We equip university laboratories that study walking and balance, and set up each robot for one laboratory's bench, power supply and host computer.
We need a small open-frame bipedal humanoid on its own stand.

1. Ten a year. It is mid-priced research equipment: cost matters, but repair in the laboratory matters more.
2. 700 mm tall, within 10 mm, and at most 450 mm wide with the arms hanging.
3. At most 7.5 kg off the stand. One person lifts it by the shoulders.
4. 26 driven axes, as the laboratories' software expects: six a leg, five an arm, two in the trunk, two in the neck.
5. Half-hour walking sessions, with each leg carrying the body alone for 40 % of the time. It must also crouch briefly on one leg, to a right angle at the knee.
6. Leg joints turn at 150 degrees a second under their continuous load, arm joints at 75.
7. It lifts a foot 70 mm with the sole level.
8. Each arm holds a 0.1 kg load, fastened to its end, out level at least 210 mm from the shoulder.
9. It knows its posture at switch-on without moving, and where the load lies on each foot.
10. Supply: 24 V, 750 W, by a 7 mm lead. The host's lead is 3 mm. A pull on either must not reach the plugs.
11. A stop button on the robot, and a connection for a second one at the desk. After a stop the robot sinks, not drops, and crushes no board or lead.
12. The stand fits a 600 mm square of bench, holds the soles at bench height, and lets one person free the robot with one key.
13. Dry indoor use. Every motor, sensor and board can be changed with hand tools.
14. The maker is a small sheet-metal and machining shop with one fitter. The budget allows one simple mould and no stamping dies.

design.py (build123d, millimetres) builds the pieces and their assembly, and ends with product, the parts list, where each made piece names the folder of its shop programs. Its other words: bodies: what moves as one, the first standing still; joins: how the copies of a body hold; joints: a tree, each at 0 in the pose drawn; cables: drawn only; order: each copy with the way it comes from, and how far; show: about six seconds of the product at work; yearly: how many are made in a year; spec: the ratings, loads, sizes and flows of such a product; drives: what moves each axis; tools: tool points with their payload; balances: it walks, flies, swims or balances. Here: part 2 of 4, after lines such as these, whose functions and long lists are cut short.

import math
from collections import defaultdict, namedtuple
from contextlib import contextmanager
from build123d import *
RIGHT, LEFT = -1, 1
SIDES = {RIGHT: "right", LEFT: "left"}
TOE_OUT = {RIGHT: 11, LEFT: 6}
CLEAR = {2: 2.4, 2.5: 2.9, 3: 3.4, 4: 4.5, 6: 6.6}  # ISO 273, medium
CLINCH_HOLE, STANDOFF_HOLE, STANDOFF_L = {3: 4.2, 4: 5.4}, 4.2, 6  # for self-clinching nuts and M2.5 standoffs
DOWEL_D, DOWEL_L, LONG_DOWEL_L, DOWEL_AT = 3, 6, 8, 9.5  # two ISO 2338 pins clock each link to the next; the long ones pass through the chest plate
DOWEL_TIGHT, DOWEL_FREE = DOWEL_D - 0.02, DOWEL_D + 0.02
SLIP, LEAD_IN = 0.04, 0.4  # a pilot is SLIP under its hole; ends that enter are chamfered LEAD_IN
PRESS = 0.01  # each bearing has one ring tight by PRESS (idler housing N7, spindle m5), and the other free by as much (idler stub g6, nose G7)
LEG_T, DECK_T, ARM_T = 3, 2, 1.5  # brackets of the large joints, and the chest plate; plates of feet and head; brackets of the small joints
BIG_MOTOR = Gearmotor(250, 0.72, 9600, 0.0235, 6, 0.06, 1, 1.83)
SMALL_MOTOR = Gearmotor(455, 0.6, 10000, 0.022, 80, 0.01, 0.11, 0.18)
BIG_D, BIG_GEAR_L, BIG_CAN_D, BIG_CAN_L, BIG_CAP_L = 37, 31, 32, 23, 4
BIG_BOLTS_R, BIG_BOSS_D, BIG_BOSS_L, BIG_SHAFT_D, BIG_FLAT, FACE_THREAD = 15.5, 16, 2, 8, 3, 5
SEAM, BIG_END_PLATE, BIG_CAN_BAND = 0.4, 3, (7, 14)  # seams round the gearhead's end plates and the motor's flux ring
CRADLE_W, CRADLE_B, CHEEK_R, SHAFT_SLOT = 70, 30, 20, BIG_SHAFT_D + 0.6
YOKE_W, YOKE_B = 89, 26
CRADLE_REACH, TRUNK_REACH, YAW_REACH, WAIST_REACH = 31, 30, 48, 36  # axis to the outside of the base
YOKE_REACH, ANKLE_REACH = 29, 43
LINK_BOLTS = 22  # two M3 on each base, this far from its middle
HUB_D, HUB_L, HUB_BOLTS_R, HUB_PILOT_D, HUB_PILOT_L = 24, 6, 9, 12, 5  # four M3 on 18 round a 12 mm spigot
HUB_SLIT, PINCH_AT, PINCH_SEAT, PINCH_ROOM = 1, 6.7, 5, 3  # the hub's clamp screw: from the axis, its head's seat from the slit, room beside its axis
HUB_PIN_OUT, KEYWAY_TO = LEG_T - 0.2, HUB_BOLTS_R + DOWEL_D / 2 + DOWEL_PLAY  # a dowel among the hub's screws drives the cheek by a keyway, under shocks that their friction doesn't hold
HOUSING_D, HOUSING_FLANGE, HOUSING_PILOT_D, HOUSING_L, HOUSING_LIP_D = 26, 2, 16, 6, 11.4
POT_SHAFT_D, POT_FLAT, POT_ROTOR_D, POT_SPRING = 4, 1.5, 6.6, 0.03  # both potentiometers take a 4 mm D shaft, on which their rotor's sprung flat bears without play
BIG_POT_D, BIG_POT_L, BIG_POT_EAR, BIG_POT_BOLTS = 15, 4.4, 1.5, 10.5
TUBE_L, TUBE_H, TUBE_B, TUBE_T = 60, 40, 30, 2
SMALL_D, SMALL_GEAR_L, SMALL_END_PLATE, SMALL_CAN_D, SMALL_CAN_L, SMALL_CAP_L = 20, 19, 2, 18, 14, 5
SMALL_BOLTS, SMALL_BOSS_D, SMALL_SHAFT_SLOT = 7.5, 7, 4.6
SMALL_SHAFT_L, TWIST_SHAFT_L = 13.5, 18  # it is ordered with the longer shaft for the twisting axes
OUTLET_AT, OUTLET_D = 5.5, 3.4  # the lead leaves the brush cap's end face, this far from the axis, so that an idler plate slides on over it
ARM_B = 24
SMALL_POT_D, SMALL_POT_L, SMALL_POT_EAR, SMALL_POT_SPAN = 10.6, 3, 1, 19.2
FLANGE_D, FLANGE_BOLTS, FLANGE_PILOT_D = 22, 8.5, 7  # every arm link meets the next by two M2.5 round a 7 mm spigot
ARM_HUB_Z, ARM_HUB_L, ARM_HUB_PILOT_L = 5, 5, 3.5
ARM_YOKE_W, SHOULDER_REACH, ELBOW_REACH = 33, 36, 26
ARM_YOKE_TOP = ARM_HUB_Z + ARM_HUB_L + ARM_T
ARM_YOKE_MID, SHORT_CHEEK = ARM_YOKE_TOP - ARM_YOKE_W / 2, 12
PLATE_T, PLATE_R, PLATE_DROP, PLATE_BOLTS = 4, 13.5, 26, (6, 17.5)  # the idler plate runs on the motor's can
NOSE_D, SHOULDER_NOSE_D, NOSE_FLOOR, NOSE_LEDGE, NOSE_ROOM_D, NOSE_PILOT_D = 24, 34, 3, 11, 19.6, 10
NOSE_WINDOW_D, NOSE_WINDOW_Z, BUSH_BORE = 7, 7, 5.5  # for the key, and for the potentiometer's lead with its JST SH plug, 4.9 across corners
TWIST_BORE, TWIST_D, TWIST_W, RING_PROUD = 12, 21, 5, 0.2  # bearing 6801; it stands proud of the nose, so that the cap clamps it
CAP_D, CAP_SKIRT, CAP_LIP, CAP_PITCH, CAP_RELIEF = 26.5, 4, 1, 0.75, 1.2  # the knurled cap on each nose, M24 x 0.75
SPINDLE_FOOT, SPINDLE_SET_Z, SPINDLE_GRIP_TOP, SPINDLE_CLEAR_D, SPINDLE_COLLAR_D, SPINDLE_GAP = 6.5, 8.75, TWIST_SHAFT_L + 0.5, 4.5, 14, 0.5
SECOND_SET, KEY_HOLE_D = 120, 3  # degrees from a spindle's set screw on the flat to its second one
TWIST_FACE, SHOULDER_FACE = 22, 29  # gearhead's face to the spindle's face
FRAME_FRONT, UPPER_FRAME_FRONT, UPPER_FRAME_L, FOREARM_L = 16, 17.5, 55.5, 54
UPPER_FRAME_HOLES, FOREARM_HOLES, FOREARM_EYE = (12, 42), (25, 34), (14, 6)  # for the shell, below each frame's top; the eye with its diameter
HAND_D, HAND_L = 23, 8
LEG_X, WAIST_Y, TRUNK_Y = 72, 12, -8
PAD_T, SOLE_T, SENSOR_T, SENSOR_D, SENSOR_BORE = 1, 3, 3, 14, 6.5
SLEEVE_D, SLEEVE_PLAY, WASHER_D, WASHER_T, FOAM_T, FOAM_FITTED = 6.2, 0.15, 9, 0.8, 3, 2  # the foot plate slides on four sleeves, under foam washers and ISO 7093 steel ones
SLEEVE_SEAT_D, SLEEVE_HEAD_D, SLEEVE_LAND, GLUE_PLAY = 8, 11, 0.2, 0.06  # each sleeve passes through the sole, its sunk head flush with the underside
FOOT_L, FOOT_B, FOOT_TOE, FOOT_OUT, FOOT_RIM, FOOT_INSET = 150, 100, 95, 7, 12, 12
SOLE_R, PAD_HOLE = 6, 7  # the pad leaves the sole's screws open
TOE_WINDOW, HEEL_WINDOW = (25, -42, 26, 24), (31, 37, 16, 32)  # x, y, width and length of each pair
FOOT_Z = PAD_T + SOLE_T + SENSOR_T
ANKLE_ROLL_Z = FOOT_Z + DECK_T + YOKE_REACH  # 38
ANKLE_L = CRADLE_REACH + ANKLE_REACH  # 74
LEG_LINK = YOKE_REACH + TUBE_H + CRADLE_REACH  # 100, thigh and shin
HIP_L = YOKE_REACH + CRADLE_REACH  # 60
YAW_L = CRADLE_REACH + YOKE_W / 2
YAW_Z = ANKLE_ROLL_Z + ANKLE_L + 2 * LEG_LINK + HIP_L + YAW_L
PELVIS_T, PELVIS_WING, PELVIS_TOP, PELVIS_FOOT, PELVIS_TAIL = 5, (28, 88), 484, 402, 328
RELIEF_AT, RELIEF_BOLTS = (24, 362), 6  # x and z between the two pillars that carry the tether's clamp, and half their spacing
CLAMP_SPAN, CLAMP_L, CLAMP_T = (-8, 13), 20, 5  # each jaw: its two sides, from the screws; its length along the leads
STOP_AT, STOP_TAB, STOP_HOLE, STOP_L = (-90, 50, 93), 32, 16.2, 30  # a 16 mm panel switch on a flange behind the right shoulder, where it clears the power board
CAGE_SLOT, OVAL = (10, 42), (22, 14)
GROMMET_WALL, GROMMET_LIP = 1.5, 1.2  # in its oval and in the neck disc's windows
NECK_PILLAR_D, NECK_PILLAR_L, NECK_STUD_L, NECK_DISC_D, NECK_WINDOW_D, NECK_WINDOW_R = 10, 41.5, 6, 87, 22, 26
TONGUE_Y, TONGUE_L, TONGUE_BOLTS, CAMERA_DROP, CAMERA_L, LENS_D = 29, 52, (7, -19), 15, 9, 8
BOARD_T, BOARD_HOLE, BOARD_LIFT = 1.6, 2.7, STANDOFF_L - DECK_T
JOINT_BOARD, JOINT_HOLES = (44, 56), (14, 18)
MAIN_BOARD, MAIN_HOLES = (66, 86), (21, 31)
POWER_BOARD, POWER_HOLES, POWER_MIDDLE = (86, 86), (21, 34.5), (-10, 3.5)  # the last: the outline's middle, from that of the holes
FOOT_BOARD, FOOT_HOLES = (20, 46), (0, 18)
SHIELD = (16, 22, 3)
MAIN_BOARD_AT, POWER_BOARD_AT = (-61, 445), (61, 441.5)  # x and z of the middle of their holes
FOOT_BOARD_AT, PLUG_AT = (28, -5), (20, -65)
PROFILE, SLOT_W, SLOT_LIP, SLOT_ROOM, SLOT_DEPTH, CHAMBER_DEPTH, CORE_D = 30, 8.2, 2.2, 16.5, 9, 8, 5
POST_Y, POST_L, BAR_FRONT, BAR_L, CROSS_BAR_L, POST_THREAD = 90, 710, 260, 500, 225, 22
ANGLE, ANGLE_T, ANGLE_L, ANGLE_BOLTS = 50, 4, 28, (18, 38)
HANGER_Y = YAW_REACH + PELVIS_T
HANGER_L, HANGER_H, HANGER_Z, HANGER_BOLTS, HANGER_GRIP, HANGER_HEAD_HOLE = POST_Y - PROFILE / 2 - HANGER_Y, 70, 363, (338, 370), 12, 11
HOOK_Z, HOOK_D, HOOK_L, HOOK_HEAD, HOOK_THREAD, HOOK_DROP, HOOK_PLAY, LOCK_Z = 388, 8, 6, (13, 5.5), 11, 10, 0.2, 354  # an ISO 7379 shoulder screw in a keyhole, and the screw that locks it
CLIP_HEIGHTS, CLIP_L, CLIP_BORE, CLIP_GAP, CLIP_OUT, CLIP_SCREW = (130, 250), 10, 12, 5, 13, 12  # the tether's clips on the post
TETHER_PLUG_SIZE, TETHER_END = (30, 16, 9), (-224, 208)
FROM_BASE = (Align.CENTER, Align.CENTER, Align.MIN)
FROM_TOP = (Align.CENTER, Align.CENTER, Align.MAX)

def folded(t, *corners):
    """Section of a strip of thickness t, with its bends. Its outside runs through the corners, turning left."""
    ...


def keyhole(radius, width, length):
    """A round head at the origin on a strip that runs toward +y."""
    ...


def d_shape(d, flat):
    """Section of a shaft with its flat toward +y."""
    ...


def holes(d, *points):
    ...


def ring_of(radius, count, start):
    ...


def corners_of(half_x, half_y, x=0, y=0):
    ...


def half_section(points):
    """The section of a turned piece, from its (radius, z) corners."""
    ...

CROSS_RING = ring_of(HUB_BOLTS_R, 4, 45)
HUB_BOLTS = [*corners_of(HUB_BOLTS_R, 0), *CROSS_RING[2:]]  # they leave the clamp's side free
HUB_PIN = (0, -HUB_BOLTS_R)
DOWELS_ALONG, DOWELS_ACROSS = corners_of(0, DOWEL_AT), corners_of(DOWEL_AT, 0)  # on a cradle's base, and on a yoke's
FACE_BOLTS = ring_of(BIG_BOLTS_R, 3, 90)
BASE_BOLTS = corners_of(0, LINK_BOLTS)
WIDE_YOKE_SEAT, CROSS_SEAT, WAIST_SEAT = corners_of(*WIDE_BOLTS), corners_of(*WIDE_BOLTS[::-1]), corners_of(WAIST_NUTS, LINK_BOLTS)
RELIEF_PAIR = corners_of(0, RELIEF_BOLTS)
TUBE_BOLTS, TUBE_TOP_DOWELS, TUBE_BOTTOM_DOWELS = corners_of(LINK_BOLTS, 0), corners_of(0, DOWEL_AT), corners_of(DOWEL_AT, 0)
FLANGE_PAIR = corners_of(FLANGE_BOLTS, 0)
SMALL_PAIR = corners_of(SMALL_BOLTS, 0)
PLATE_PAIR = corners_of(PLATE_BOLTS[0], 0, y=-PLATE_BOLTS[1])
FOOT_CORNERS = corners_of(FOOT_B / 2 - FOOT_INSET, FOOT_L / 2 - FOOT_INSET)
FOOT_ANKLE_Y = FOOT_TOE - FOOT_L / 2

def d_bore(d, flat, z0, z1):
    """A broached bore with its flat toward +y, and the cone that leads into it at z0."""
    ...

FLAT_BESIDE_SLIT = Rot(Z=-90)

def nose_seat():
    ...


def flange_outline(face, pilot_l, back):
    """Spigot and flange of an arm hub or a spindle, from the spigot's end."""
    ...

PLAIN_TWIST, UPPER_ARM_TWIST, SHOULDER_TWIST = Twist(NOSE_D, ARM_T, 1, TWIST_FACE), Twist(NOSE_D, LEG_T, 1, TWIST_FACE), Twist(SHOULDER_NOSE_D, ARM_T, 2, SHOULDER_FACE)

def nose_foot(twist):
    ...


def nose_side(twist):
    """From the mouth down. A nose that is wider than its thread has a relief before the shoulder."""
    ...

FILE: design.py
def nose_bore(twist):
    seat, room = (TWIST_D + PRESS) / 2, NOSE_ROOM_D / 2
    return [(seat + 0.3, twist.mouth), (seat, twist.mouth - 0.3), (seat, NOSE_LEDGE), (room, NOSE_LEDGE), (room, NOSE_FLOOR), (SMALL_BOSS_D / 2, NOSE_FLOOR)]


def nose(twist):
    """The cup on a twisting axis' gearhead: it holds the potentiometer, and the spindle's bearing slides into it."""
    foot = nose_foot(twist)
    with BuildPart() as part:
        revolve(half_section([*foot, *nose_side(twist)[::-1], *nose_bore(twist), (SMALL_BOSS_D / 2, foot[0][1])]), Axis.Z)
        extrude(holes(CLEAR[2], *SMALL_PAIR), amount=NOSE_FLOOR, mode=Mode.SUBTRACT)
        extrude(Plane.XZ * holes(NOSE_WINDOW_D, (0, NOSE_WINDOW_Z)), amount=-twist.d, mode=Mode.SUBTRACT)
        extrude(Plane.XZ.rotated((0, 0, SECOND_SET)) * holes(KEY_HOLE_D, (0, SPINDLE_SET_Z)), amount=-twist.d, mode=Mode.SUBTRACT)
    return part.part


def make_twist_nose():
    return nose(PLAIN_TWIST)


def make_upper_arm_nose():
    return nose(UPPER_ARM_TWIST)


def make_shoulder_nose():
    return nose(SHOULDER_TWIST)


def make_bearing_cap():
    """A union nut, captive between a spindle's flange and its bearing. z = 0 bears on the outer ring; unscrewed, it draws spindle and bearing out of the nose.
    Its knurl is drawn plain"""
    with BuildPart() as part:
        revolve(half_section([(CAP_D / 2, -CAP_SKIRT), (CAP_D / 2, CAP_LIP - LEAD_IN), (CAP_D / 2 - LEAD_IN, CAP_LIP), (NOSE_ROOM_D / 2, CAP_LIP), (NOSE_ROOM_D / 2, 0),
                              (NOSE_D / 2, 0), (NOSE_D / 2, -CAP_SKIRT)]), Axis.Z)
    return part.part


def spindle_seat(twist):
    r, top, back = (TWIST_BORE + PRESS) / 2, twist.rings_top, twist.flange_back
    return [(r - LEAD_IN, SPINDLE_FOOT), (r, SPINDLE_FOOT + LEAD_IN), (r, top), (SPINDLE_COLLAR_D / 2, top), (SPINDLE_COLLAR_D / 2, back), (FLANGE_D / 2, back)]


def spindle(twist):
    """Its bearings are pressed on by their inner rings before it goes into the nose. The D bore carries the torque; two set screws take up its play."""
    flange = flange_outline(twist.face, ARM_T, twist.flange_back)
    with BuildPart() as part:
        revolve(half_section([*flange[:-1], *spindle_seat(twist)[::-1], (0, SPINDLE_FOOT), (0, SPINDLE_GRIP_TOP), (SPINDLE_CLEAR_D / 2, SPINDLE_GRIP_TOP), (SPINDLE_CLEAR_D / 2, twist.face + ARM_T)]), Axis.Z)
        add(d_bore(POT_SHAFT_D, POT_FLAT, SPINDLE_FOOT, SPINDLE_GRIP_TOP), mode=Mode.SUBTRACT)
        extrude(holes(2.5, *FLANGE_PAIR), amount=twist.face, mode=Mode.SUBTRACT)
        for turn in (0, SECOND_SET):
            extrude(Plane.XZ.rotated((0, 0, turn)) * holes(2.5, (0, SPINDLE_SET_Z)), amount=-TWIST_BORE, mode=Mode.SUBTRACT)
    return part.part


def make_twist_spindle():
    return spindle(PLAIN_TWIST)


def make_shoulder_spindle():
    return spindle(SHOULDER_TWIST)


def make_upper_arm_frame():
    """A C round the twist motor, of the legs' sheet, since it carries all of the elbow's moment. The shaft enters by the slot; the elbow's bracket is screwed under it."""
    r, foot, front = ARM_B / 2, ARM_T - UPPER_FRAME_L, UPPER_FRAME_FRONT
    with BuildPart() as part:
        extrude(Plane.YZ * folded(LEG_T, (r + 1, ARM_T), (-front, ARM_T), (-front, foot), (r + 1, foot)), amount=r + 1, both=True)
        extrude(Rot(Z=180) * keyhole(r, ARM_B, front + 1), amount=UPPER_FRAME_L, both=True, mode=Mode.INTERSECT)
        with BuildSketch():
            add(nose_seat())
            Rectangle(SMALL_SHAFT_SLOT, r + 1, align=(Align.CENTER, Align.MIN))
        extrude(amount=LEG_T, both=True, mode=Mode.SUBTRACT)
        extrude(Plane.XY.offset(foot) * (holes(FLANGE_PILOT_D, (0, 0)) + holes(2.5, *corners_of(0, FLANGE_BOLTS))), amount=LEG_T, mode=Mode.SUBTRACT)
        extrude(Plane.XZ * holes(CLEAR[3], *((0, -z) for z in UPPER_FRAME_HOLES)), amount=front, mode=Mode.SUBTRACT)
    return part.part


def spigot_outline():
    free, tight = (FLANGE_PILOT_D - SLIP) / 2, (FLANGE_PILOT_D + SLIP) / 2
    return [(free - LEAD_IN, -ARM_T), (free, LEAD_IN - ARM_T), (free, 0), (tight, LEAD_IN), (tight, LEG_T - LEAD_IN), (tight - LEAD_IN, LEG_T)]


def make_elbow_spigot():
    """Pressed into the foot of the upper arm's frame, from z = 0 up; it centres the elbow's bracket."""
    with BuildPart() as part:
        revolve(half_section([(0, -ARM_T), *spigot_outline(), (0, LEG_T)]), Axis.Z)
    return part.part


def make_forearm_frame():
    r = ARM_B / 2
    with BuildPart() as part:
        extrude(Plane.YZ * folded(ARM_T, (r + 1, ARM_T), (-FRAME_FRONT, ARM_T), (-FRAME_FRONT, -FOREARM_L - r)), amount=r + 1, both=True)
        extrude(Rot(Z=180) * keyhole(r, ARM_B, FRAME_FRONT + 1), amount=2 * FOREARM_L, both=True, mode=Mode.INTERSECT)
        fillet(part.edges().filter_by(Axis.Y).group_by(Axis.Z)[0], 7)
        extrude(nose_seat(), amount=ARM_T, mode=Mode.SUBTRACT)
        with BuildSketch(Plane.XZ):
            add(holes(CLINCH_HOLE[4], (0, -FOREARM_L)) + holes(CLEAR[3], *((0, -z) for z in FOREARM_HOLES)) + holes(FOREARM_EYE[1], (0, -FOREARM_EYE[0])))
        extrude(amount=FRAME_FRONT, mode=Mode.SUBTRACT)
    return part.part


def hand_outline():
    return [(HAND_D / 2 - 1.5, HAND_L), (HAND_D / 2, HAND_L - 1.5), (HAND_D / 2, 0)]


def make_hand_fitting():
    with BuildPart() as part:
        revolve(half_section([*hand_outline(), (CLEAR[4] / 2, 0), (CLEAR[4] / 2, HAND_L)]), Axis.Z)
    return part.part


# ================================================================ feet
def make_foot_plate():
    """A tray with both sides bent up. It has the yoke's and the board's holes on both sides, and so fits either foot."""
    side = FOOT_B / 2
    with BuildPart() as part:
        extrude(Plane.XZ * folded(DECK_T, (-side, FOOT_RIM), (-side, 0), (side, 0), (side, FOOT_RIM)), amount=FOOT_L / 2, both=True)
        fillet(part.edges().filter_by(Axis.X).group_by(Axis.Z)[-1], 2)
        with BuildSketch():
            add(holes(SLEEVE_D, *FOOT_CORNERS) + holes(CLEAR[3], *corners_of(FOOT_OUT, LINK_BOLTS, y=FOOT_ANKLE_Y)))
            for x in (-FOOT_OUT, FOOT_OUT):
                add(holes(DOWEL_TIGHT, *corners_of(DOWEL_AT, 0, x, FOOT_ANKLE_Y)))
            add(holes(STANDOFF_HOLE, *corners_of(FOOT_BOARD_AT[0], FOOT_HOLES[1], y=FOOT_BOARD_AT[1])))
            for x, y, width, length in (TOE_WINDOW, HEEL_WINDOW):
                with Locations(*corners_of(x, 0, y=y)):
                    RectangleRounded(width, length, 4)
        extrude(amount=DECK_T, mode=Mode.SUBTRACT)
    return part.part


SLEEVE_L, SLEEVE_BORE = SOLE_T + SENSOR_T + DECK_T + FOAM_FITTED, 3.2
SCREW_SINK_D = 6.8  # ISO 10642 M3
SOLE_SINK_D = SLEEVE_HEAD_D + 2 * SLEEVE_LAND


def sleeve_outline():
    """From its top down. The seat ends short of the sole's top, so that the sensor lies on the sole alone."""
    r, seat, head, shoulder = (SLEEVE_D - SLEEVE_PLAY) / 2, (SLEEVE_SEAT_D - GLUE_PLAY) / 2, SLEEVE_HEAD_D / 2, SOLE_T - SLEEVE_LAND
    return [(r - LEAD_IN / 2, SLEEVE_L), (r, SLEEVE_L - LEAD_IN / 2), (r, shoulder), (seat, shoulder), (seat, SLEEVE_LAND + head - seat), (head, SLEEVE_LAND), (head, 0)]


def make_sensor_sleeve():
    """Glued into the sole from below. The screw's head sits in it and the nut draws a washer onto its top, so that only metal is clamped.
    It takes the sole's shear, and its length sets the foam washer's few newtons on the sensor."""
    with BuildPart() as part:
        revolve(half_section([*sleeve_outline(), (0, 0), (0, SLEEVE_L)]), Axis.Z)
        with Locations(Rot(X=180)):
            CounterSinkHole(SLEEVE_BORE / 2, SCREW_SINK_D / 2, counter_sink_angle=90)
    return part.part


def make_sole():
    with BuildPart() as part:
        with BuildSketch():
            RectangleRounded(FOOT_B, FOOT_L, SOLE_R)
        extrude(amount=SOLE_T)
        with Locations(*(Pos(x, y) * Rot(X=180) for x, y in FOOT_CORNERS)):
            CounterSinkHole(SLEEVE_SEAT_D / 2, SOLE_SINK_D / 2, counter_sink_angle=90)
    return part.part


def make_sole_pad():
    with BuildPart() as part:
        with BuildSketch():
            RectangleRounded(FOOT_B - 2, FOOT_L - 2, SOLE_R - 1)
            add(holes(PAD_HOLE, *FOOT_CORNERS), mode=Mode.SUBTRACT)
        extrude(amount=PAD_T)
    return part.part


# ================================================================ circuit boards, bare
BOARD_CORNER = 2


def bare_board(size, spacing, middle=(0, 0)):
    with BuildPart() as part:
        with BuildSketch():
            with Locations(middle):
                RectangleRounded(*size, BOARD_CORNER)
            add(holes(BOARD_HOLE, *corners_of(*spacing)), mode=Mode.SUBTRACT)
        extrude(amount=BOARD_T)
    return part.part


def make_joint_board():
    return bare_board(JOINT_BOARD, JOINT_HOLES)


def make_main_board():
    return bare_board(MAIN_BOARD, MAIN_HOLES)


def make_power_board():
    return bare_board(POWER_BOARD, POWER_HOLES, POWER_MIDDLE)


def make_foot_board():
    return bare_board(FOOT_BOARD, FOOT_HOLES)


# ================================================================ stand
def profile_outline():
    """Corners of the profile's outside, with a T-slot toward +x and -x."""
    h, lip, floor = PROFILE / 2, PROFILE / 2 - SLOT_LIP, PROFILE / 2 - SLOT_DEPTH
    quarter = [(floor, 4.5), (floor + 4, SLOT_ROOM / 2), (lip, SLOT_ROOM / 2), (lip, SLOT_W / 2), (h, SLOT_W / 2), (h, h - 1), (h - 1, h)]
    half = [*((x, -y) for x, y in reversed(quarter)), *quarter]
    return [*half, *((-x, -y) for x, y in half)]


def profile_chambers():
    floor, roof = PROFILE / 2 - CHAMBER_DEPTH, PROFILE / 2 - 2
    chamber = [(5.5, floor), (11.5, roof), (-11.5, roof), (-5.5, floor)]
    return [chamber, [(-x, -y) for x, y in chamber]]


def profile_section():
    with BuildSketch() as section:
        Polygon(*profile_outline(), align=None)
        for chamber in profile_chambers():
            Polygon(*chamber, align=None, mode=Mode.SUBTRACT)
        Circle(CORE_D / 2, mode=Mode.SUBTRACT)
    return section.sketch


POST_AT, POST_HEAD_HOLE = BAR_FRONT + POST_Y, 11


def make_stand_long_bar():
    with BuildPart() as part:
        extrude(profile_section(), amount=BAR_L)
        extrude(Plane.XZ * holes(CLEAR[6], (0, POST_AT)), amount=PROFILE, both=True, mode=Mode.SUBTRACT)
        extrude(Plane.XZ.offset(CHAMBER_DEPTH - PROFILE / 2) * holes(POST_HEAD_HOLE, (0, POST_AT)), amount=-CHAMBER_DEPTH, mode=Mode.SUBTRACT)
    return part.part


def make_stand_cross_bar():
    with BuildPart() as part:
        extrude(profile_section(), amount=CROSS_BAR_L)
    return part.part


def make_stand_post():
    with BuildPart() as part:
        extrude(profile_section(), amount=POST_L)
        Cylinder(3, POST_THREAD, align=FROM_BASE, mode=Mode.SUBTRACT)
    return part.part


def angle_section():
    with BuildSketch() as section:
        Rectangle(ANGLE, ANGLE_T, align=Align.MIN)
        Rectangle(ANGLE_T, ANGLE, align=Align.MIN)
    return section.sketch


def make_stand_angle():
    with BuildPart() as part:
        extrude(angle_section(), amount=ANGLE_L / 2, both=True)
        for leg, depth in ((Plane.XZ, -ANGLE_T), (Plane.YZ, ANGLE_T)):
            extrude(leg * holes(CLEAR[6], *((at, 0) for at in ANGLE_BOLTS)), amount=depth, mode=Mode.SUBTRACT)
    return part.part


HANGER_PAIR, HANGER_THREADS = ([(0, z - HANGER_Z) for z in heights] for heights in (HANGER_BOLTS, (HOOK_Z, LOCK_Z)))


def make_hanger_block():
    """It stays on the post by two sunk screws of its own; z = 0 bears on the post. Its threads take the hook and the locking screw."""
    with BuildPart() as part:
        Box(PROFILE, HANGER_H, HANGER_L, align=FROM_BASE)
        with Locations(*((x, y, HANGER_L) for x, y in HANGER_PAIR)):
            CounterBoreHole(CLEAR[6] / 2, HANGER_HEAD_HOLE / 2, HANGER_L - HANGER_GRIP)
        extrude(holes(6, *HANGER_THREADS), amount=HANGER_L, mode=Mode.SUBTRACT)
    return part.part


# ================================================================ bought units, by their outside
def tube(d, bore, z0, z1):
    with BuildPart() as part:
        with Locations((0, 0, z0)):
            Cylinder(d / 2, z1 - z0, align=FROM_BASE)
        Hole(bore / 2)
    return part.part


def seams(d, *heights):
    with BuildSketch(Plane.XZ) as section:
        with Locations(*((d / 2, z) for z in heights)):
            Rectangle(2 * SEAM, SEAM)
    return section.sketch


def gearhead(d, length, boss_d, boss_l, shaft_d, screw, bolts, *seams_at):
    """z = 0 is its face."""
    with BuildPart() as part:
        Cylinder(d / 2, length, align=FROM_TOP)
        chamfer(part.edges().filter_by(GeomType.CIRCLE), 0.5)
        Cylinder((boss_d - SLIP) / 2, boss_l, align=FROM_BASE)
        revolve(seams(d, *seams_at), Axis.Z, mode=Mode.SUBTRACT)
        extrude(holes(shaft_d + 0.05, (0, 0)), amount=length / 4, both=True, mode=Mode.SUBTRACT)
        extrude(holes(screw, *bolts), amount=-FACE_THREAD, mode=Mode.SUBTRACT)
    return part.part


def motor_can(d, top, length, band=()):
    with BuildPart() as part:
        with Locations((0, 0, top)):
            Cylinder(d / 2, length, align=FROM_TOP)
        if band:
            revolve(seams(d, *(top - z for z in band)), Axis.Z, mode=Mode.SUBTRACT)
    return part.part


def brush_cap(d, top, length):
    """The motor's end, with the rotor's bearing in its middle."""
    with BuildPart() as part:
        with Locations((0, 0, top)):
            Cylinder(d / 2, length - 0.6, align=FROM_TOP)
            Cylinder(d / 6, length, align=FROM_TOP)
        fillet(part.edges().filter_by(GeomType.CIRCLE).filter_by(lambda e: e.radius > d / 4).sort_by(Axis.Z)[0], 1)
    return part.part


def output_shaft(d, flat, inside, round_l, length):
    with BuildPart() as part:
        with Locations((0, 0, -inside)):
            Cylinder((d - 0.02) / 2, inside + length, align=FROM_BASE)
        with Locations((0, flat + 1, round_l)):
            Box(d, 2, length, align=FROM_BASE, mode=Mode.SUBTRACT)
    return part.part


BIG_FACE = CRADLE_W / 2 - LEG_T
HUB_Z = YOKE_W / 2 - LEG_T - HUB_L
BIG_SIX = ring_of(BIG_BOLTS_R, 6, 90)


def make_large_gearhead():
    return gearhead(BIG_D, BIG_GEAR_L, BIG_BOSS_D, BIG_BOSS_L, BIG_SHAFT_D, 3, BIG_SIX, -BIG_END_PLATE, BIG_END_PLATE - BIG_GEAR_L)


def make_large_motor():
    return motor_can(BIG_CAN_D, -BIG_GEAR_L, BIG_CAN_L, BIG_CAN_BAND)


def make_large_brush_cap():
    return brush_cap(BIG_CAN_D, -BIG_GEAR_L - BIG_CAN_L, BIG_CAP_L)


def make_large_output_shaft():
    """The hub stops against the end of its flat."""
    return output_shaft(BIG_SHAFT_D, BIG_FLAT, BIG_GEAR_L / 4, HUB_Z + LEAD_IN - BIG_FACE, HUB_Z + HUB_L + HUB_PILOT_L - BIG_FACE)


def make_small_gearhead():
    return gearhead(SMALL_D, SMALL_GEAR_L, SMALL_BOSS_D, ARM_T, POT_SHAFT_D, 2, SMALL_PAIR, SMALL_END_PLATE - SMALL_GEAR_L)


def make_small_motor():
    return motor_can(SMALL_CAN_D - 0.1, -SMALL_GEAR_L, SMALL_CAN_L)


def make_small_brush_cap():
    """The lead's outlet stands on its end face, toward +x."""
    top = -SMALL_GEAR_L - SMALL_CAN_L
    with BuildPart() as part:
        add(brush_cap(SMALL_CAN_D - 0.1, top, SMALL_CAP_L))
        with Locations((OUTLET_AT, 0, top)):
            Cylinder(OUTLET_D / 2, SMALL_CAP_L, align=FROM_TOP)
    return part.part


def make_small_output_shaft():
    return output_shaft(POT_SHAFT_D, POT_FLAT, SMALL_GEAR_L / 4, ARM_T, SMALL_SHAFT_L)


def make_twist_output_shaft():
    return output_shaft(POT_SHAFT_D, POT_FLAT, SMALL_GEAR_L / 4, ARM_T, TWIST_SHAFT_L)


BIG_ROTOR, SMALL_ROTOR = (1, BIG_POT_L - 0.6), (0.5, SMALL_POT_L - 0.5)


def pot_case(d, length, span, ear, bolts, rotor):
    """A hollow-shaft potentiometer on a flange with two ears along x."""
    with BuildPart() as part:
        with BuildSketch():
            Circle(span / 2)
            Rectangle(span, 9, mode=Mode.INTERSECT)
            add(holes(2.2, *corners_of(bolts, 0)), mode=Mode.SUBTRACT)
        extrude(amount=ear)
        Cylinder(d / 2, length, align=FROM_BASE)
        Hole(POT_SHAFT_D / 2 + 0.5)
        with Locations((0, 0, rotor[0] - 0.05)):
            Cylinder(POT_ROTOR_D / 2 + 0.05, rotor[1] - rotor[0] + 0.1, align=FROM_BASE, mode=Mode.SUBTRACT)
    return part.part


def make_large_pot_case():
    with BuildPart() as part:
        add(pot_case(BIG_POT_D, BIG_POT_L, HOUSING_D, BIG_POT_EAR, BIG_POT_BOLTS, BIG_ROTOR))
        Cylinder(HOUSING_LIP_D / 2, 0.5, align=FROM_BASE, mode=Mode.SUBTRACT)  # it bears on the outer ring alone
    return part.part


def make_small_pot_case():
    return pot_case(SMALL_POT_D, SMALL_POT_L, SMALL_POT_SPAN, SMALL_POT_EAR, SMALL_BOLTS, SMALL_ROTOR)


def pot_rotor(z0, z1):
    with BuildPart() as part:
        with BuildSketch(Plane.XY.offset(z0)):
            Circle(POT_ROTOR_D / 2)
            add(d_shape(POT_SHAFT_D, POT_FLAT - POT_SPRING), mode=Mode.SUBTRACT)
        extrude(amount=z1 - z0)
    return part.part


def make_large_pot_rotor():
    return pot_rotor(*BIG_ROTOR)


def make_small_pot_rotor():
    return pot_rotor(*SMALL_ROTOR)


def outer_ring(d, width, race):
    with BuildPart() as part:
        revolve(half_section([(d / 2, 0), (d / 2, width), (d / 2 - 1, width), (d / 2 - 1, width - 0.3), (race / 2, width - 0.3), (race / 2, 0.3), (d / 2 - 1, 0.3), (d / 2 - 1, 0)]), Axis.Z)
    return part.part


def screw(d, length, head_d, head_h):
    """A round head on z = 0 with its socket, the shank toward -z."""
    with BuildPart() as part:
        revolve(half_section([(0, -length), (d * 0.38, -length), (d / 2, d * 0.12 - length), (d / 2, 0), (head_d / 2, 0), (head_d / 2, head_h * 0.35), (head_d * 0.3, head_h), (0, head_h)]), Axis.Z)
        with BuildSketch(Plane.XY.offset(head_h)):
            RegularPolygon(d / 3, 6, major_radius=False)
        extrude(amount=-head_h * 0.7, mode=Mode.SUBTRACT)
    return part.part


def cap_screw(d, length, head_d):
    with BuildPart() as part:
        Cylinder(d / 2, length, align=FROM_TOP)
        Cylinder(head_d / 2, d, align=FROM_BASE)
        with BuildSketch(Plane.XY.offset(d)):
            RegularPolygon(d * 0.42, 6, major_radius=False)
        extrude(amount=-d / 2, mode=Mode.SUBTRACT)
    return part.part


def sunk_screw(d, length, head_d):
    with BuildPart() as part:
        revolve(half_section([(0, -length), (d / 2, -length), (d / 2, (d - head_d) / 2), (head_d / 2, 0), (0, 0)]), Axis.Z)
        with BuildSketch():
            RegularPolygon(d / 3, 6, major_radius=False)
        extrude(amount=-d / 3, mode=Mode.SUBTRACT)
    return part.part


def set_screw(d, length):
    with BuildPart() as part:
        revolve(half_section([(0, -length), (d * 0.38, -length), (d / 2, d * 0.12 - length), (d / 2, 0), (0, 0)]), Axis.Z)
        with BuildSketch():
            RegularPolygon(d / 4, 6, major_radius=False)
        extrude(amount=-d / 2, mode=Mode.SUBTRACT)
    return part.part


def nut(d, across, height):
    with BuildPart() as part:
        with BuildSketch():
            RegularPolygon(across / 2, 6, major_radius=False)
            Circle(d / 2, mode=Mode.SUBTRACT)
        extrude(amount=height)
    return part.part


def clinch_nut(d, body_d, height):
    with BuildPart() as part:
        Cylinder(body_d / 2, height, align=FROM_BASE)
        Cylinder(CLINCH_HOLE[d] / 2, 0.9, align=FROM_TOP)
        Hole(d / 2)
    return part.part


def make_dowel(length=DOWEL_L):
    with BuildPart() as part:
        Cylinder(DOWEL_D / 2, length, align=FROM_BASE)
        chamfer(part.edges().filter_by(GeomType.CIRCLE), 0.3)
    return part.part


def make_hook_screw():
    """z = 0 is the end of its shoulder."""
    (head_d, head_h), top = HOOK_HEAD, HOOK_L + HOOK_HEAD[1]
    with BuildPart() as part:
        revolve(half_section([(0, -HOOK_THREAD), (3, -HOOK_THREAD), (3, 0), (HOOK_D / 2, 0), (HOOK_D / 2, HOOK_L), (head_d / 2, HOOK_L), (head_d / 2, top - 0.5), (head_d / 2 - 0.5, top), (0, top)]), Axis.Z)
        with BuildSketch(Plane.XY.offset(top)):
            RegularPolygon(2, 6, major_radius=False)
        extrude(amount=-0.6 * head_h, mode=Mode.SUBTRACT)
    return part.part


SLOT_NUT = (15, 16, 6)


def make_slot_nut():
    """For the 8 mm slot; z = 0 bears on the lips, y runs along the slot."""
    w, length, h = SLOT_NUT
    with BuildPart() as part:
        with BuildSketch(Plane.XZ):
            Polygon((w / 2, 0), (-w / 2, 0), (-w / 2, -2.5), (-4, -h), (4, -h), (w / 2, -2.5), align=None)
        extrude(amount=length / 2 - 0.5, both=True)
        Hole(3)
    return part.part


def make_end_cap():
    """Its pin has ribs that crush in the profile's core, drawn plain"""
    with BuildPart() as part:
        with BuildSketch():
            RectangleRounded(PROFILE, PROFILE, 2)
        extrude(amount=3)
        Cylinder(CORE_D / 2 + 0.04, 8, align=FROM_TOP)
    return part.part


def lead_bush(nose_d):
    """z = 0 bears on the wall."""
    with BuildPart() as part:
        Cylinder(NOSE_WINDOW_D / 2 + 0.15, (nose_d - NOSE_ROOM_D) / 2 + 0.3, align=FROM_TOP)
        Cylinder(NOSE_WINDOW_D / 2 + 0.8, 0.8, align=FROM_BASE)
        Hole(BUSH_BORE / 2)
    return part.part


def grommet(opening):
    """Lines an opening in a sheet that lies from z = 0 to ARM_T."""
    with BuildPart() as part:
        with BuildSketch(Plane.XY.offset(-GROMMET_LIP)):
            add(opening)
            offset(amount=GROMMET_LIP)
        extrude(amount=GROMMET_LIP)
        extrude(opening, amount=ARM_T / 2)
        mirror(about=Plane.XY.offset(ARM_T / 2))
        with BuildSketch():
            add(opening)
            offset(amount=-GROMMET_WALL)
        extrude(amount=ARM_T + GROMMET_LIP, both=True, mode=Mode.SUBTRACT)
    return part.part


def make_guide_grommet():
    return grommet(SlotOverall(*OVAL))


def make_neck_grommet():
    return grommet(Circle(NECK_WINDOW_D / 2))


def make_cable_clip():
    """A C that the tether is pushed into, on a foot for one M6 screw; z runs along the profile's slot, y = 0 is its face."""
    width = CLIP_BORE + 3
    with BuildPart() as part:
        with BuildSketch():
            with Locations((0, CLIP_OUT)):
                add(Rot(Z=180) * keyhole(width / 2, width, CLIP_OUT))
                Circle(CLIP_BORE / 2, mode=Mode.SUBTRACT)
                Rectangle(CLIP_GAP, width, align=(Align.CENTER, Align.MIN), mode=Mode.SUBTRACT)
        extrude(amount=CLIP_L / 2, both=True)
        Box(width, ANGLE_T, CLIP_SCREW + width / 2, align=(Align.CENTER, Align.MIN, Align.MAX))
        extrude(Plane.XZ * holes(CLEAR[6], (0, -CLIP_SCREW)), amount=-ANGLE_T, mode=Mode.SUBTRACT)
    return part.part


def make_shield_can():
    with BuildPart() as part:
        Box(*SHIELD, align=FROM_BASE)
        offset(amount=-0.3, openings=part.faces().sort_by(Axis.Z)[0])
    return part.part


def make_camera():
    """A 14 mm square camera; its threaded lens barrel points to +z."""
    with BuildPart() as part:
        Box(14, 14, CAMERA_L, align=FROM_TOP)
        Cylinder(LENS_D / 2, 5.5, align=FROM_BASE)
        with Locations((0, 0, 5.5)):
            Hole(2, 1)
    return part.part


def make_stop_button():
    """z = 0 is the panel's face."""
    with BuildPart() as part:
        revolve(half_section([(0, -STOP_L), (7, -STOP_L), (7, -12), (8, -12), (8, 0), (10, 0), (10, 5), (6, 5), (6, 10), (14, 10), (14, 15), (9, 19), (0, 20)]), Axis.Z)
    return part.part


PLUG_D, PLUG_L = 11, 14

def make_tether_plug():
    """Takes the lead of the supply and the host; it lies along x, with its key at the top."""
    with BuildPart() as part:
        Box(*TETHER_PLUG_SIZE, align=FROM_BASE)
        chamfer(part.edges().filter_by(Axis.X).group_by(Axis.Z)[-1], 2.5)
    return part.part


def make_foot_plug():
    """The in-line plug of a foot's sensor lead; it lies along x on its flat."""
    with BuildPart() as part:
        with Locations(Pos(0, 0, PLUG_D / 2 - 1) * Rot(Y=90)):
            Cylinder(PLUG_D / 2, PLUG_L)
        fillet(part.edges().filter_by(GeomType.CIRCLE), 1.5)
        split(bisect_by=Plane.XY)
    return part.part


LEAD_PLUG_AT, LEAD_PLUG_D, LEAD_PLUG_L = (55, -12, -47), 6, 16  # on thigh and shin, from the axis above


def make_lead_plug():
    """The in-line plug that hangs in the lead of a hip pitch's or a knee's potentiometer."""
    with BuildPart() as part:
        Cylinder(LEAD_PLUG_D / 2, LEAD_PLUG_L)
        chamfer(part.edges().filter_by(GeomType.CIRCLE), 1)
        revolve(seams(LEAD_PLUG_D, 0), Axis.Z, mode=Mode.SUBTRACT)
        Hole(1)
    return part.part


# ================================================================ layout: where each copy sits, what it moves with, how it comes in
X, Y, Z = Vector(1, 0, 0), Vector(0, 1, 0), Vector(0, 0, 1)
FLIP = Rot(Y=180)
places, bodies, frames, leads, sockets = defaultdict(list), defaultdict(list), {"pelvis": Location()}, {}, {}
joins, joints, drives, tools, benches = [], [], [], [], [[]]


def point(at, *p):
    return [round(v, 3) for v in (at * Pos(*p)).position]


def way(at, *v):
    return [round(c, 5) for c in (at * Pos(*v)).position - at.position]


def facing(z, y):
    """Turns a piece so that its own z and y point these ways."""
    return Location(Plane((0, 0, 0), x_dir=y.cross(z), z_dir=z))


def place(piece, body, at):
    places[piece].append(at)
    bodies[body].append(f"{piece}-{len(places[piece])}")
    return bodies[body][-1]


def step(copies, at=None, *moves):
    """One step of the assembly. The moves lead from the copies' place outward, in the frame at."""
    benches[-1].append({"put": copies, **({"path": [way(at, *move) for move in moves]} if moves else {})})


def put(piece, body, at, *moves):
    copy = place(piece, body, at)
    step([copy], at, *moves)
    return copy


def put_each(piece, body, at, points, *moves):
    copies = [place(piece, body, at * Pos(*p)) for p in points]
    step(copies, at, *moves)
    return copies


def screw_in(size, body, at, points):
    """Screws whose heads bear on the plane z = 0 of at."""
    return put_each(f"Screw {size}", body, at, points, (0, 0, float(size.split("x")[1]) + 1))


def bolt(size, body, at, points, grip, *onward):
    """Screws from +z, with nuts behind the grip."""
    screw_in(size, body, at, points)
    put_each(f"Nut {size.split('x')[0]}", body, at * Pos(0, 0, -grip) * Rot(X=180), [(x, -y) for x, y in points], (0, 0, 5), *onward)


def press_in(piece, carrier, body, at, points, *moves):
    joins.extend([copy, carrier, "press"] for copy in put_each(piece, body, at, points, *moves))


def dowels(carrier, body, at, points, out=LEG_T):
    """Pressed in from the face z = 0 of at. Those that pass through more than one bracket's base are long ones."""
    piece, length = ("Long dowel", LONG_DOWEL_L) if out > LEG_T else ("Dowel", DOWEL_L)
    press_in(piece, carrier, body, at * Pos(0, 0, out - length), points, (0, 0, length))


@contextmanager
def built_aside(name):
    benches.append([])
    yield
    steps = benches.pop()
    benches[-1].append({"group": name, "steps": steps})


def hinge(name, on, moves, at, axis, travel, pose=0):
    """A driven axis at a point of the link before it. Gives the next link's frame."""
    base = frames[on] * Pos(*at)
    frames[moves] = base * Location((0, 0, 0), tuple(axis), pose)
    joints.append({"name": name, "type": "hinge", "on": on, "moves": moves, "at": point(base, 0, 0, 0), "axis": way(base, *axis), "range": [end - pose for end in travel]})
    return frames[moves]


def rating(motor):
    torque = lambda amps: round((amps - motor.idle_amps) * motor.nm_per_amp * motor.ratio * motor.efficiency, 2)
    return {"rated": torque(motor.rated_amps), "peak": torque(motor.limit_amps), "speed": round(6 * motor.rpm / motor.ratio), "brake": False}


RATINGS = {"Large": rating(BIG_MOTOR), "Small": rating(SMALL_MOTOR)}


class Drive:
    """One axis' hardware. The motor is fixed in the body case at the frame fixed, and turns the body out at the frame turned."""

    def __init__(self, joint, case, fixed, out, turned):
        self.joint, self.case, self.fixed, self.out, self.turned = joint, case, fixed, out, turned
        leads[joint] = self

    def gearmotor(self, size, face, *moves, flat=Location(), shaft=None):
        copies = [place(f"{size} {part}", self.case, self.fixed * Pos(0, 0, face)) for part in ("gearhead", "motor", "brush cap")]
        copies.append(place(f"{shaft or size} output shaft", self.out, self.turned * Pos(0, 0, face) * flat))
        step(copies, self.fixed, *moves)
        drives.append({"joint": self.joint, "by": [copies[0], copies[-1]], **RATINGS[size]})
        return copies[-1]


class LargeJoint(Drive):
    cap = (BIG_FACE - BIG_GEAR_L - BIG_CAN_L - BIG_CAP_L / 2, BIG_CAN_D)  # z and diameter where the leads leave
    pot = (1.5 - YOKE_W / 2 - HOUSING_FLANGE - BIG_POT_L, BIG_POT_D)

    def cradle(self, piece="Leg cradle", reach=CRADLE_REACH, pinned=True, nuts=()):
        """The cradle gets its nuts and dowels on the bench. Gives the inside of its base."""
        inside = self.fixed * Pos(0, reach - LEG_T) * Rot(X=90)
        with built_aside(f"{self.joint} cradle"):
            copy = put(piece, self.case, self.fixed)
            press_in("Clinch nut M4", copy, self.case, self.fixed * Pos(0, 0, -BIG_FACE), [(0, 0)], (0, 0, 4), (0, -30, 0))
            if nuts:
                press_in("Clinch nut M3", copy, self.case, inside, nuts, (0, 0, 10))
            if pinned:
                dowels(copy, self.case, self.fixed * Pos(0, reach) * Rot(X=-90), DOWELS_ALONG)
        step([f"@{self.joint} cradle"], self.fixed, (0, -10, 0))
        return inside

    def motor(self, upright=False):
        """Gearmotor and hub, into the cradle; the hub gets its dowel on the bench. On an upright axis the hub is pushed home against a thrust washer."""
        shaft = self.gearmotor("Large", BIG_FACE, (0, 0, -BIG_BOSS_L - 0.3), (0, -45, 0), flat=FLAT_BESIDE_SLIT)
        screw_in("M3x6", self.case, self.fixed * Pos(0, 0, CRADLE_W / 2), FACE_BOLTS)
        if upright:
            put("Thrust washer", self.case, self.fixed * Pos(0, 0, CRADLE_W / 2), (0, 0, 13))
        with built_aside(f"{self.joint} hub"):
            hub = put("Leg hub", self.out, self.turned * Pos(0, 0, HUB_Z))
            dowels(hub, self.out, self.turned * Pos(0, 0, HUB_Z + HUB_L), [HUB_PIN], HUB_PIN_OUT)
        step([f"@{self.joint} hub"], self.turned, (0, 0, 13))
        joins.append([hub, shaft, "clamp"])
        put("Cap screw M3x12", self.out, self.turned * Pos(-PINCH_SEAT, PINCH_AT, HUB_Z + HUB_L / 2) * Rot(Y=-90), (0, 0, 13))

    def bring(self, copy, sideways=(0, -45, 0), sense=1):
        """Yoke and cradle slip together off-centre; then the cheek drops onto the hub's spigot and dowel."""
        step([copy], self.turned, (0, 0, sense * (HUB_PILOT_L + 0.3)), sideways)

    def close(self, under=0):
        """Hub screws on one side; on the other the stub, then the housing with its bearing, then the potentiometer, whose case fits both ways round, so that its dead band lies outside the range."""
        screw_in("M3x10" if under else "M3x8", self.out, self.turned * Pos(0, 0, YOKE_W / 2 + under), HUB_BOLTS)
        outside, inward = Pos(0, 0, -YOKE_W / 2 - HOUSING_FLANGE), (0, 0, -20)
        put("Idler stub", self.case, self.fixed * Pos(0, 0, -CRADLE_W / 2), inward)
        with built_aside(f"{self.joint} idler"):
            housing = put("Bearing housing", self.out, self.turned * outside)
            rings = [place("Idler outer ring", self.out, self.turned * outside), place("Idler inner ring", self.case, self.fixed * outside)]
            step(rings, self.fixed, inward)
            joins.append([rings[0], housing, "press"])
        step([f"@{self.joint} idler"], self.fixed, inward)
        ears = self.turned * outside * FLIP * Rot(Z=90)
        step([place("Large pot case", self.out, ears), place("Large pot rotor", self.case, self.fixed * outside * FLIP)], self.fixed, inward)
        screw_in("M2x6", self.out, ears * Pos(0, 0, BIG_POT_EAR), corners_of(BIG_POT_BOLTS, 0))


class SmallJoint(Drive):
    def potentiometer(self, floor, size):
        """It lies under the gearmotor's two face screws."""
        seat = Pos(0, 0, floor)
        step([place("Small pot case", self.case, self.fixed * seat), place("Small pot rotor", self.out, self.turned * seat)], self.fixed, (0, 0, 20))
        put_each(f"Screw {size}", self.case, self.fixed * seat * Pos(0, 0, SMALL_POT_EAR), SMALL_PAIR, (0, 0, 24))

    def grub(self, size, z, turn=0):
        """A set screw on the shaft's flat, or turned from there onto its round."""
        top = (POT_SHAFT_D / 2 if turn else POT_FLAT) + float(size.split("x")[1])
        put(f"Set screw {size}", self.out, self.turned * Rot(Z=turn) * Pos(0, top, z) * Rot(X=-90), (0, 0, 14))


class SmallHinge(SmallJoint):
    pot = (ARM_T + SMALL_POT_L / 2, SMALL_POT_D)

    def hub(self):
        self.gearmotor("Small", 0, (0, 0, -SMALL_SHAFT_L - 0.5), (0, -30, 0))
        self.potentiometer(ARM_T, "M2x6")
        put("Arm hub", self.out, self.turned * Pos(0, 0, ARM_HUB_Z), (0, 0, 10))
        self.grub("M2.5x8", ARM_HUB_Z + ARM_HUB_L / 2)

    def bring(self, copy):
        step([copy], self.yoke, (0, 0, ARM_HUB_PILOT_L + 0.5), (0, -30, 0))

    def close(self):
        """The yoke is screwed to the hub; the idler plate then slides over the motor's lead and onto its can."""
        screw_in("M2.5x6", self.out, self.turned * Pos(0, 0, ARM_YOKE_TOP), FLANGE_PAIR)
        plate = self.yoke * Pos(0, 0, ARM_YOKE_TOP - ARM_YOKE_W - PLATE_T)
        put("Idler plate", self.out, plate, (0, 0, -18))
        bolt("M2.5x8", self.out, plate * FLIP, PLATE_PAIR, PLATE_T + ARM_T)

    @property
    def yoke(self):
        return self.turned * Rot(Z=-90)


def small_hinge(joint, case, fixed, out, yoke_frame):
    return SmallHinge(joint, case, fixed, out, yoke_frame * Rot(Z=90))


class SmallTwist(SmallJoint):
    pot = (NOSE_FLOOR + SMALL_POT_L - 1, SMALL_POT_D)

    def nose(self, piece="Twist nose", twist=PLAIN_TWIST, bush="Twist bush", sideways=((0, 30, 0),)):
        slotted, self.bush = twist is UPPER_ARM_TWIST, bush
        self.gearmotor("Small", twist.gearhead, (0, 0, -0.5 - (ARM_T if slotted else TWIST_SHAFT_L)), *sideways, shaft="Twist")
        self.cup, self.window = put(piece, self.case, self.fixed, (0, 0, 20)), self.fixed * Pos(0, twist.d / 2, NOSE_WINDOW_Z) * Rot(X=-90)
        self.potentiometer(NOSE_FLOOR, "M2x10" if slotted else "M2x8")

    def spindle(self, move, piece="Twist spindle", twist=PLAIN_TWIST):
        """On the bench the cap goes onto the spindle, the bearings are pressed on behind it, and the second set screw is started."""
        with built_aside(f"{self.joint} spindle"):
            copy = put(piece, self.out, self.turned)
            put("Bearing cap", self.case, self.fixed * Pos(0, 0, twist.rings_top), (0, 0, -20))
            for k in range(twist.bearings):
                seat = Pos(0, 0, twist.rings_top - (k + 1) * TWIST_W)
                rings = [place("Twist outer ring", self.case, self.fixed * seat), place("Twist inner ring", self.out, self.turned * seat)]
                step(rings, self.fixed, (0, 0, -20))
                joins.append([rings[1], copy, "press"])
            self.grub("M2.5x4", SPINDLE_SET_Z, SECOND_SET)
        step([f"@{self.joint} spindle"], self.fixed, (0, 0, move))

    def lock(self):
        """Once the cap is screwed home, the set screw on the flat is put in through the nose's window, and the second is tightened through the key hole."""
        self.grub("M2.5x4", SPINDLE_SET_Z)
        joins.append([put(self.bush, self.case, self.window, (0, 0, 10)), self.cup, "press"])


def standoffs(body, carrier, at, spacing):
    """Clinched from behind, flush with the wall's inner face; at lies DECK_T outside that."""
    press_in("Standoff", carrier, body, at * Pos(0, 0, -DECK_T), corners_of(*spacing), (0, 0, -8))


def board(name, piece, body, at, spacing, size="M2.5x6"):
    seat = at * Pos(0, 0, BOARD_LIFT)
    sockets[name] = (body, seat * Pos(0, 0, BOARD_T))
    if piece == "Joint board":
        with built_aside(f"{name} board"):
            copy = put(piece, body, seat)
            joins.append([put("Shield can", body, seat * Pos(0, 0, BOARD_T), (0, 0, 6)), copy, "solder"])
        step([f"@{name} board"], seat, (0, 0, 6))
    else:
        put(piece, body, seat, (0, 0, 6))
    screw_in(size, body, seat * Pos(0, 0, BOARD_T), corners_of(*spacing))


def link_tube(body, at, dowels_out=0):
    """A tube with its four clinch nuts, which go in from its ends, and the dowels that stand out of its top."""
    copy = put("Link tube", body, at)
    for wall in (Location(), Rot(X=180)):
        for x, y in TUBE_BOLTS:
            press_in("Clinch nut M3", copy, body, at * wall * Pos(0, 0, TUBE_T - TUBE_H / 2), [(x, y)], (0, 0, 4), (math.copysign(13, x), 0, 0))
    if dowels_out:
        dowels(copy, body, at * Pos(0, 0, TUBE_H / 2), TUBE_TOP_DOWELS, dowels_out)
    return copy


def tube_bolts(body, tube_at, top):
    """Two screws through a bracket's base into the tube's top or bottom wall."""
    screw_in("M3x8", body, tube_at * (Location() if top else Rot(X=180)) * Pos(0, 0, TUBE_H / 2 + LEG_T), TUBE_BOLTS)


def cross(yoke_piece, reach, upper, lower):
    """A yoke with four clinch nuts in its base, and the next axis' cradle across it, screwed from inside."""
    copy = put(yoke_piece, upper.out, upper.turned)
    press_in("Clinch nut M3", copy, upper.out, upper.turned * Pos(0, LEG_T - reach) * Rot(X=-90), WIDE_YOKE_SEAT, (0, 0, 10))
    screw_in("M3x8", upper.out, lower.cradle("Cross cradle"), CROSS_SEAT)
    lower.motor()


def slot_bolts(size, at, points, grip):
    """M6 screws into slot nuts; at lies on the profile's face, its y along the slot."""
    screw_in(size, "pelvis", at * Pos(0, 0, grip), points)


def slot_nuts(at, points, travel):
    for p in sorted(points, key=lambda p: p[1] * travel):
        put("Slot nut", "pelvis", at * Pos(*p, -SLOT_LIP), (0, travel, 0))


def stand():
    half = PROFILE / 2
    long_bar = put("Stand long bar", "pelvis", Pos(0, -BAR_FRONT, half) * facing(Y, -Z))
    for side in SIDES:
        corner = Pos(side * half, POST_Y + half, half)
        faces = [corner * facing(side * X, Y), corner * facing(Y, side * X)]
        along = [(0, at) for at in ANGLE_BOLTS]
        root = Pos(side * half, POST_Y, half) * facing(side * X, Z)
        cross_bar = put("Stand cross bar", "pelvis", root, (0, 0, 20))
        for face in faces:
            slot_nuts(face, along, CROSS_BAR_L)
        put("Stand angle", "pelvis", corner * (Location() if side == LEFT else FLIP), (20, 20, 0))
        for face in faces:
            slot_bolts("M6x12", face, along, ANGLE_T)
        joins.append([put("End cap", "pelvis", root * Pos(0, 0, CROSS_BAR_L), (0, 0, 12)), cross_bar, "press"])
    for y, out in ((-BAR_FRONT, -Y), (BAR_L - BAR_FRONT, Y)):
        joins.append([put("End cap", "pelvis", Pos(0, y, half) * facing(out, Z), (0, 0, 12)), long_bar, "press"])
    post = put("Stand post", "pelvis", Pos(0, POST_Y, PROFILE) * Rot(Z=90), (0, 0, 20))
    for z in CLIP_HEIGHTS:
        seat = Pos(0, POST_Y + half, z) * facing(Y, -Z)
        slot_nuts(seat, [(0, CLIP_SCREW)], -POST_L)
        put("Cable clip", "pelvis", Pos(0, POST_Y + half, z), (0, 10, 0))
        slot_bolts("M6x12", seat, [(0, CLIP_SCREW)], ANGLE_T)
    put("Cap screw M6x40", "pelvis", Pos(0, POST_Y, CHAMBER_DEPTH) * FLIP, (0, 0, 50))
    return post


def back_boards():
    for name, piece, (x, z), spacing in (("main", "Main board", MAIN_BOARD_AT, MAIN_HOLES), ("power", "Power board", POWER_BOARD_AT, POWER_HOLES)):
        at = Pos(x, HANGER_Y, z) * facing(Y, Z)
        put_each("Board spacer", "pelvis", at, corners_of(*spacing), (0, 0, 6))
        board(name, piece, "pelvis", at, spacing, "M2.5x10")


RELIEF_SEAT = Pos(RELIEF_AT[0], HANGER_Y + NECK_PILLAR_L + CLAMP_T, RELIEF_AT[1]) * facing(Y, -Z)  # between the jaws


def tether_relief():
    """Two pillars, like those of the neck, carry the clamp that takes the tether's pull off its two plugs."""
    put_each("Neck pillar", "pelvis", RELIEF_SEAT * Pos(0, 0, -CLAMP_T - NECK_PILLAR_L), RELIEF_PAIR, (0, 0, 10))
    put("Tether clamp", "pelvis", RELIEF_SEAT, (0, 0, 10))
    put("Tether clamp", "pelvis", RELIEF_SEAT * Rot(X=180), (0, 0, -10))
    screw_in("M3x16", "pelvis", RELIEF_SEAT * Pos(0, 0, CLAMP_T), RELIEF_PAIR)


def hang_on_stand():
    """The pelvis' keyhole is dropped onto the hook, which takes the weight; one screw, reached between the legs, then locks it. Nothing else comes off with the robot."""
    post_face, along = Pos(0, POST_Y - PROFILE / 2) * facing(-Y, Z), [(0, z) for z in HANGER_BOLTS]
    with built_aside("stand"):
        post = stand()
        slot_nuts(post_face, along, POST_L / 2)
        joins.append([put("Post cap", "pelvis", Pos(0, POST_Y, PROFILE + POST_L), (0, 0, 12)), post, "press"])
        put("Hanger block", "pelvis", post_face * Pos(0, HANGER_Z), (0, 0, 20))
        put_each("Cap screw M6x20", "pelvis", post_face * Pos(0, 0, HANGER_GRIP), along, (0, 0, 35))
        put("Hook screw", "pelvis", post_face * Pos(0, HOOK_Z, HANGER_L), (0, 0, 20))
    step(["@stand"], post_face, (0, -HOOK_DROP, 0), (0, 0, -120))
    put("Cap screw M6x20", "pelvis", post_face * Pos(0, LOCK_Z, HANGER_L + PELVIS_T), (0, 0, 140))


def foot(side, body, ankle_roll):
    sole = frames[body] * Pos(side * FOOT_OUT, -FOOT_ANKLE_Y, -ANKLE_ROLL_Z)
    deck = sole * Pos(0, 0, FOOT_Z + DECK_T)
    plate = put("Foot plate", body, sole * Pos(0, 0, FOOT_Z))
    board_at = deck * Pos(side * FOOT_BOARD_AT[0], FOOT_BOARD_AT[1]) * Rot(Z=90 + 90 * side)
    standoffs(body, plate, board_at, FOOT_HOLES)
    dowels(plate, body, deck * Pos(-side * FOOT_OUT, FOOT_ANKLE_Y), DOWELS_ACROSS)
    put("Leg yoke", body, ankle_roll.turned, (0, 20, 0))
    bolt("M3x8", body, ankle_roll.turned * Pos(0, -YOKE_REACH - DECK_T) * Rot(X=90), BASE_BOLTS, DECK_T + LEG_T)
    with built_aside(f"{body} sole"):
        sole_copy = put("Sole", body, sole * Pos(0, 0, PAD_T))
        joins.extend([copy, sole_copy, "glue"] for copy in put_each("Sensor sleeve", body, sole * Pos(0, 0, PAD_T), FOOT_CORNERS, (0, 0, -15)))
        put_each("Force sensor", body, sole * Pos(0, 0, PAD_T + SOLE_T), FOOT_CORNERS, (0, 0, 10))
    step([f"@{body} sole"], sole, (0, 0, -10))
    put_each("Foam washer", body, deck * Pos(0, 0, (FOAM_FITTED - FOAM_T) / 2), FOOT_CORNERS, (0, 0, 10))
    put_each("Foot washer", body, deck * Pos(0, 0, FOAM_FITTED), FOOT_CORNERS, (0, 0, 10))
    put_each("Sunk screw M3x16", body, sole * Pos(0, 0, PAD_T) * FLIP, FOOT_CORNERS, (0, 0, 16))
    put_each("Lock nut M3", body, deck * Pos(0, 0, FOAM_FITTED + WASHER_T), FOOT_CORNERS, (0, 0, 10))
    joins.append([put("Sole pad", body, sole, (0, 0, -5)), sole_copy, "glue"])
    joins.append([put("Foot plug", body, deck * Pos(side * PLUG_AT[0], PLUG_AT[1]), (0, 0, 12)), plate, "rests"])  # its two leads keep it there
    board(body, "Foot board", body, board_at, FOOT_HOLES)
    frames[f"{body} sole"] = sole


KNEE_CRADLES = {RIGHT: "Knee cradle", LEFT: "Left knee cradle"}


def build_leg(side):
    s = SIDES[side]
    yaw, hip, thigh, shin, ankle, sole = (f"{s} {link}" for link in ("hip yaw link", "hip", "thigh", "shin", "ankle", "foot"))
    across, ahead, down = facing(-side * X, Z), facing(-Y, Z), facing(-Z, Y)

    def large(name, on, moves, at, axis, travel, turn, pose=0):
        turned = hinge(f"{s} {name}", on, moves, at, axis, travel, pose)
        return LargeJoint(f"{s} {name}", on, frames[on] * Pos(*at) * turn, moves, turned * turn)

    hip_yaw = large("hip yaw", "pelvis", yaw, (side * LEG_X, 0, YAW_Z), side * Z, (-60, 60), down, TOE_OUT[side])
    hip_roll = large("hip roll", yaw, hip, (0, 0, -YAW_L), -side * Y, (-30, 30), ahead)
    hip_pitch = large("hip pitch", hip, thigh, (0, 0, -HIP_L), -X, (-30, 80), across)
    knee = large("knee", thigh, shin, (0, 0, -LEG_LINK), -X, (-90, 10), across)
    ankle_pitch = large("ankle pitch", shin, ankle, (0, 0, -LEG_LINK), -X, (-30, 45), across)
    ankle_roll = large("ankle roll", ankle, sole, (0, 0, -ANKLE_L), -side * Y, (-30, 30), ahead)

    screw_in("M3x8", "pelvis", hip_yaw.cradle("Yaw cradle", YAW_REACH), [*CROSS_RING, *BASE_BOLTS])
    hip_yaw.motor(upright=True)
    hip_yaw.bring(place("Yaw yoke", yaw, hip_yaw.turned))
    hip_roll.cradle(pinned=False)  # the yaw hub's spigot centres it
    screw_in("M3x8", yaw, hip_yaw.turned * Pos(0, 0, YOKE_W / 2 + LEG_T), BASE_BOLTS[:1])
    hip_yaw.close(under=LEG_T)
    hip_roll.motor()
    with built_aside(f"{s} leg"):
        cross("Hip yoke", YOKE_REACH, hip_roll, hip_pitch)
        # The two boards lie opposite ways round, so that their tall bus plugs pass each other behind the bent knee.
        for link, upper, lower, piece, bus_side in ((thigh, hip_pitch, knee, KNEE_CRADLES[side], side), (shin, knee, ankle_pitch, "Leg cradle", -side)):
            with built_aside(link):
                web = frames[link] * Pos(0, 0, -YOKE_REACH - TUBE_H / 2)
                back = web * Pos(0, TUBE_B / 2) * facing(Y, bus_side * X)
                standoffs(link, link_tube(link, web, LEG_T), back, JOINT_HOLES)
                put("Leg yoke", link, upper.turned, (0, 10, 0))
                tube_bolts(link, web, top=True)
                lower.cradle(piece)
                tube_bolts(link, web, top=False)
                lower.motor()
                board(link, "Joint board", link, back, JOINT_HOLES)
            upper.bring(f"@{link}")
            upper.close()
        with built_aside(ankle):
            cross("Ankle yoke", ANKLE_REACH, ankle_pitch, ankle_roll)
        ankle_pitch.bring(f"@{ankle}")
        ankle_pitch.close()
        with built_aside(sole):
            foot(side, sole, ankle_roll)
        ankle_roll.bring(f"@{sole}")
        ankle_roll.close()
    hip_roll.bring(f"@{s} leg", sideways=(side * 60, 0, 0))
    hip_roll.close()
    for link in (thigh, shin):
        put("Lead plug", link, frames[link] * Pos(side * LEAD_PLUG_AT[0], *LEAD_PLUG_AT[1:]), (0, -40, 0))


HAND_SEAT = Pos(0, -FRAME_FRONT, -FOREARM_L) * facing(-Y, Z)
FRAME_INSERTS = {"Upper arm frame": ("Elbow spigot", Pos(0, 0, ARM_T - UPPER_FRAME_L), -10), "Forearm frame": ("Clinch nut M4", HAND_SEAT * Pos(0, 0, -ARM_T) * FLIP, 30)}


def twisting_link(joint, upper, moves, reach, turn, frame, travel, *nose):
    """A spindle under the base of the hinge upper's yoke, and the next link, which carries the motor that turns it."""
    on = upper.out
    base = upper.yoke * Pos(0, ARM_T - reach, ARM_YOKE_MID) * Rot(X=-90) * Rot(Z=turn)
    turned = base * Pos(0, 0, -ARM_T - TWIST_FACE)
    twist = SmallTwist(joint, moves, hinge(joint, on, moves, (frames[on].inverse() * turned).position, Z, travel), on, turned)
    twist.spindle(-10)
    screw_in("M2.5x6", on, base, FLANGE_PAIR)
    with built_aside(moves):
        piece, seat, way_in = FRAME_INSERTS[frame]
        press_in(piece, put(frame, moves, twist.fixed), moves, twist.fixed * seat, [(0, 0)], (0, 0, way_in))
        twist.nose(*nose)
    step([f"@{moves}"], twist.fixed, (0, 0, -20))
    twist.lock()
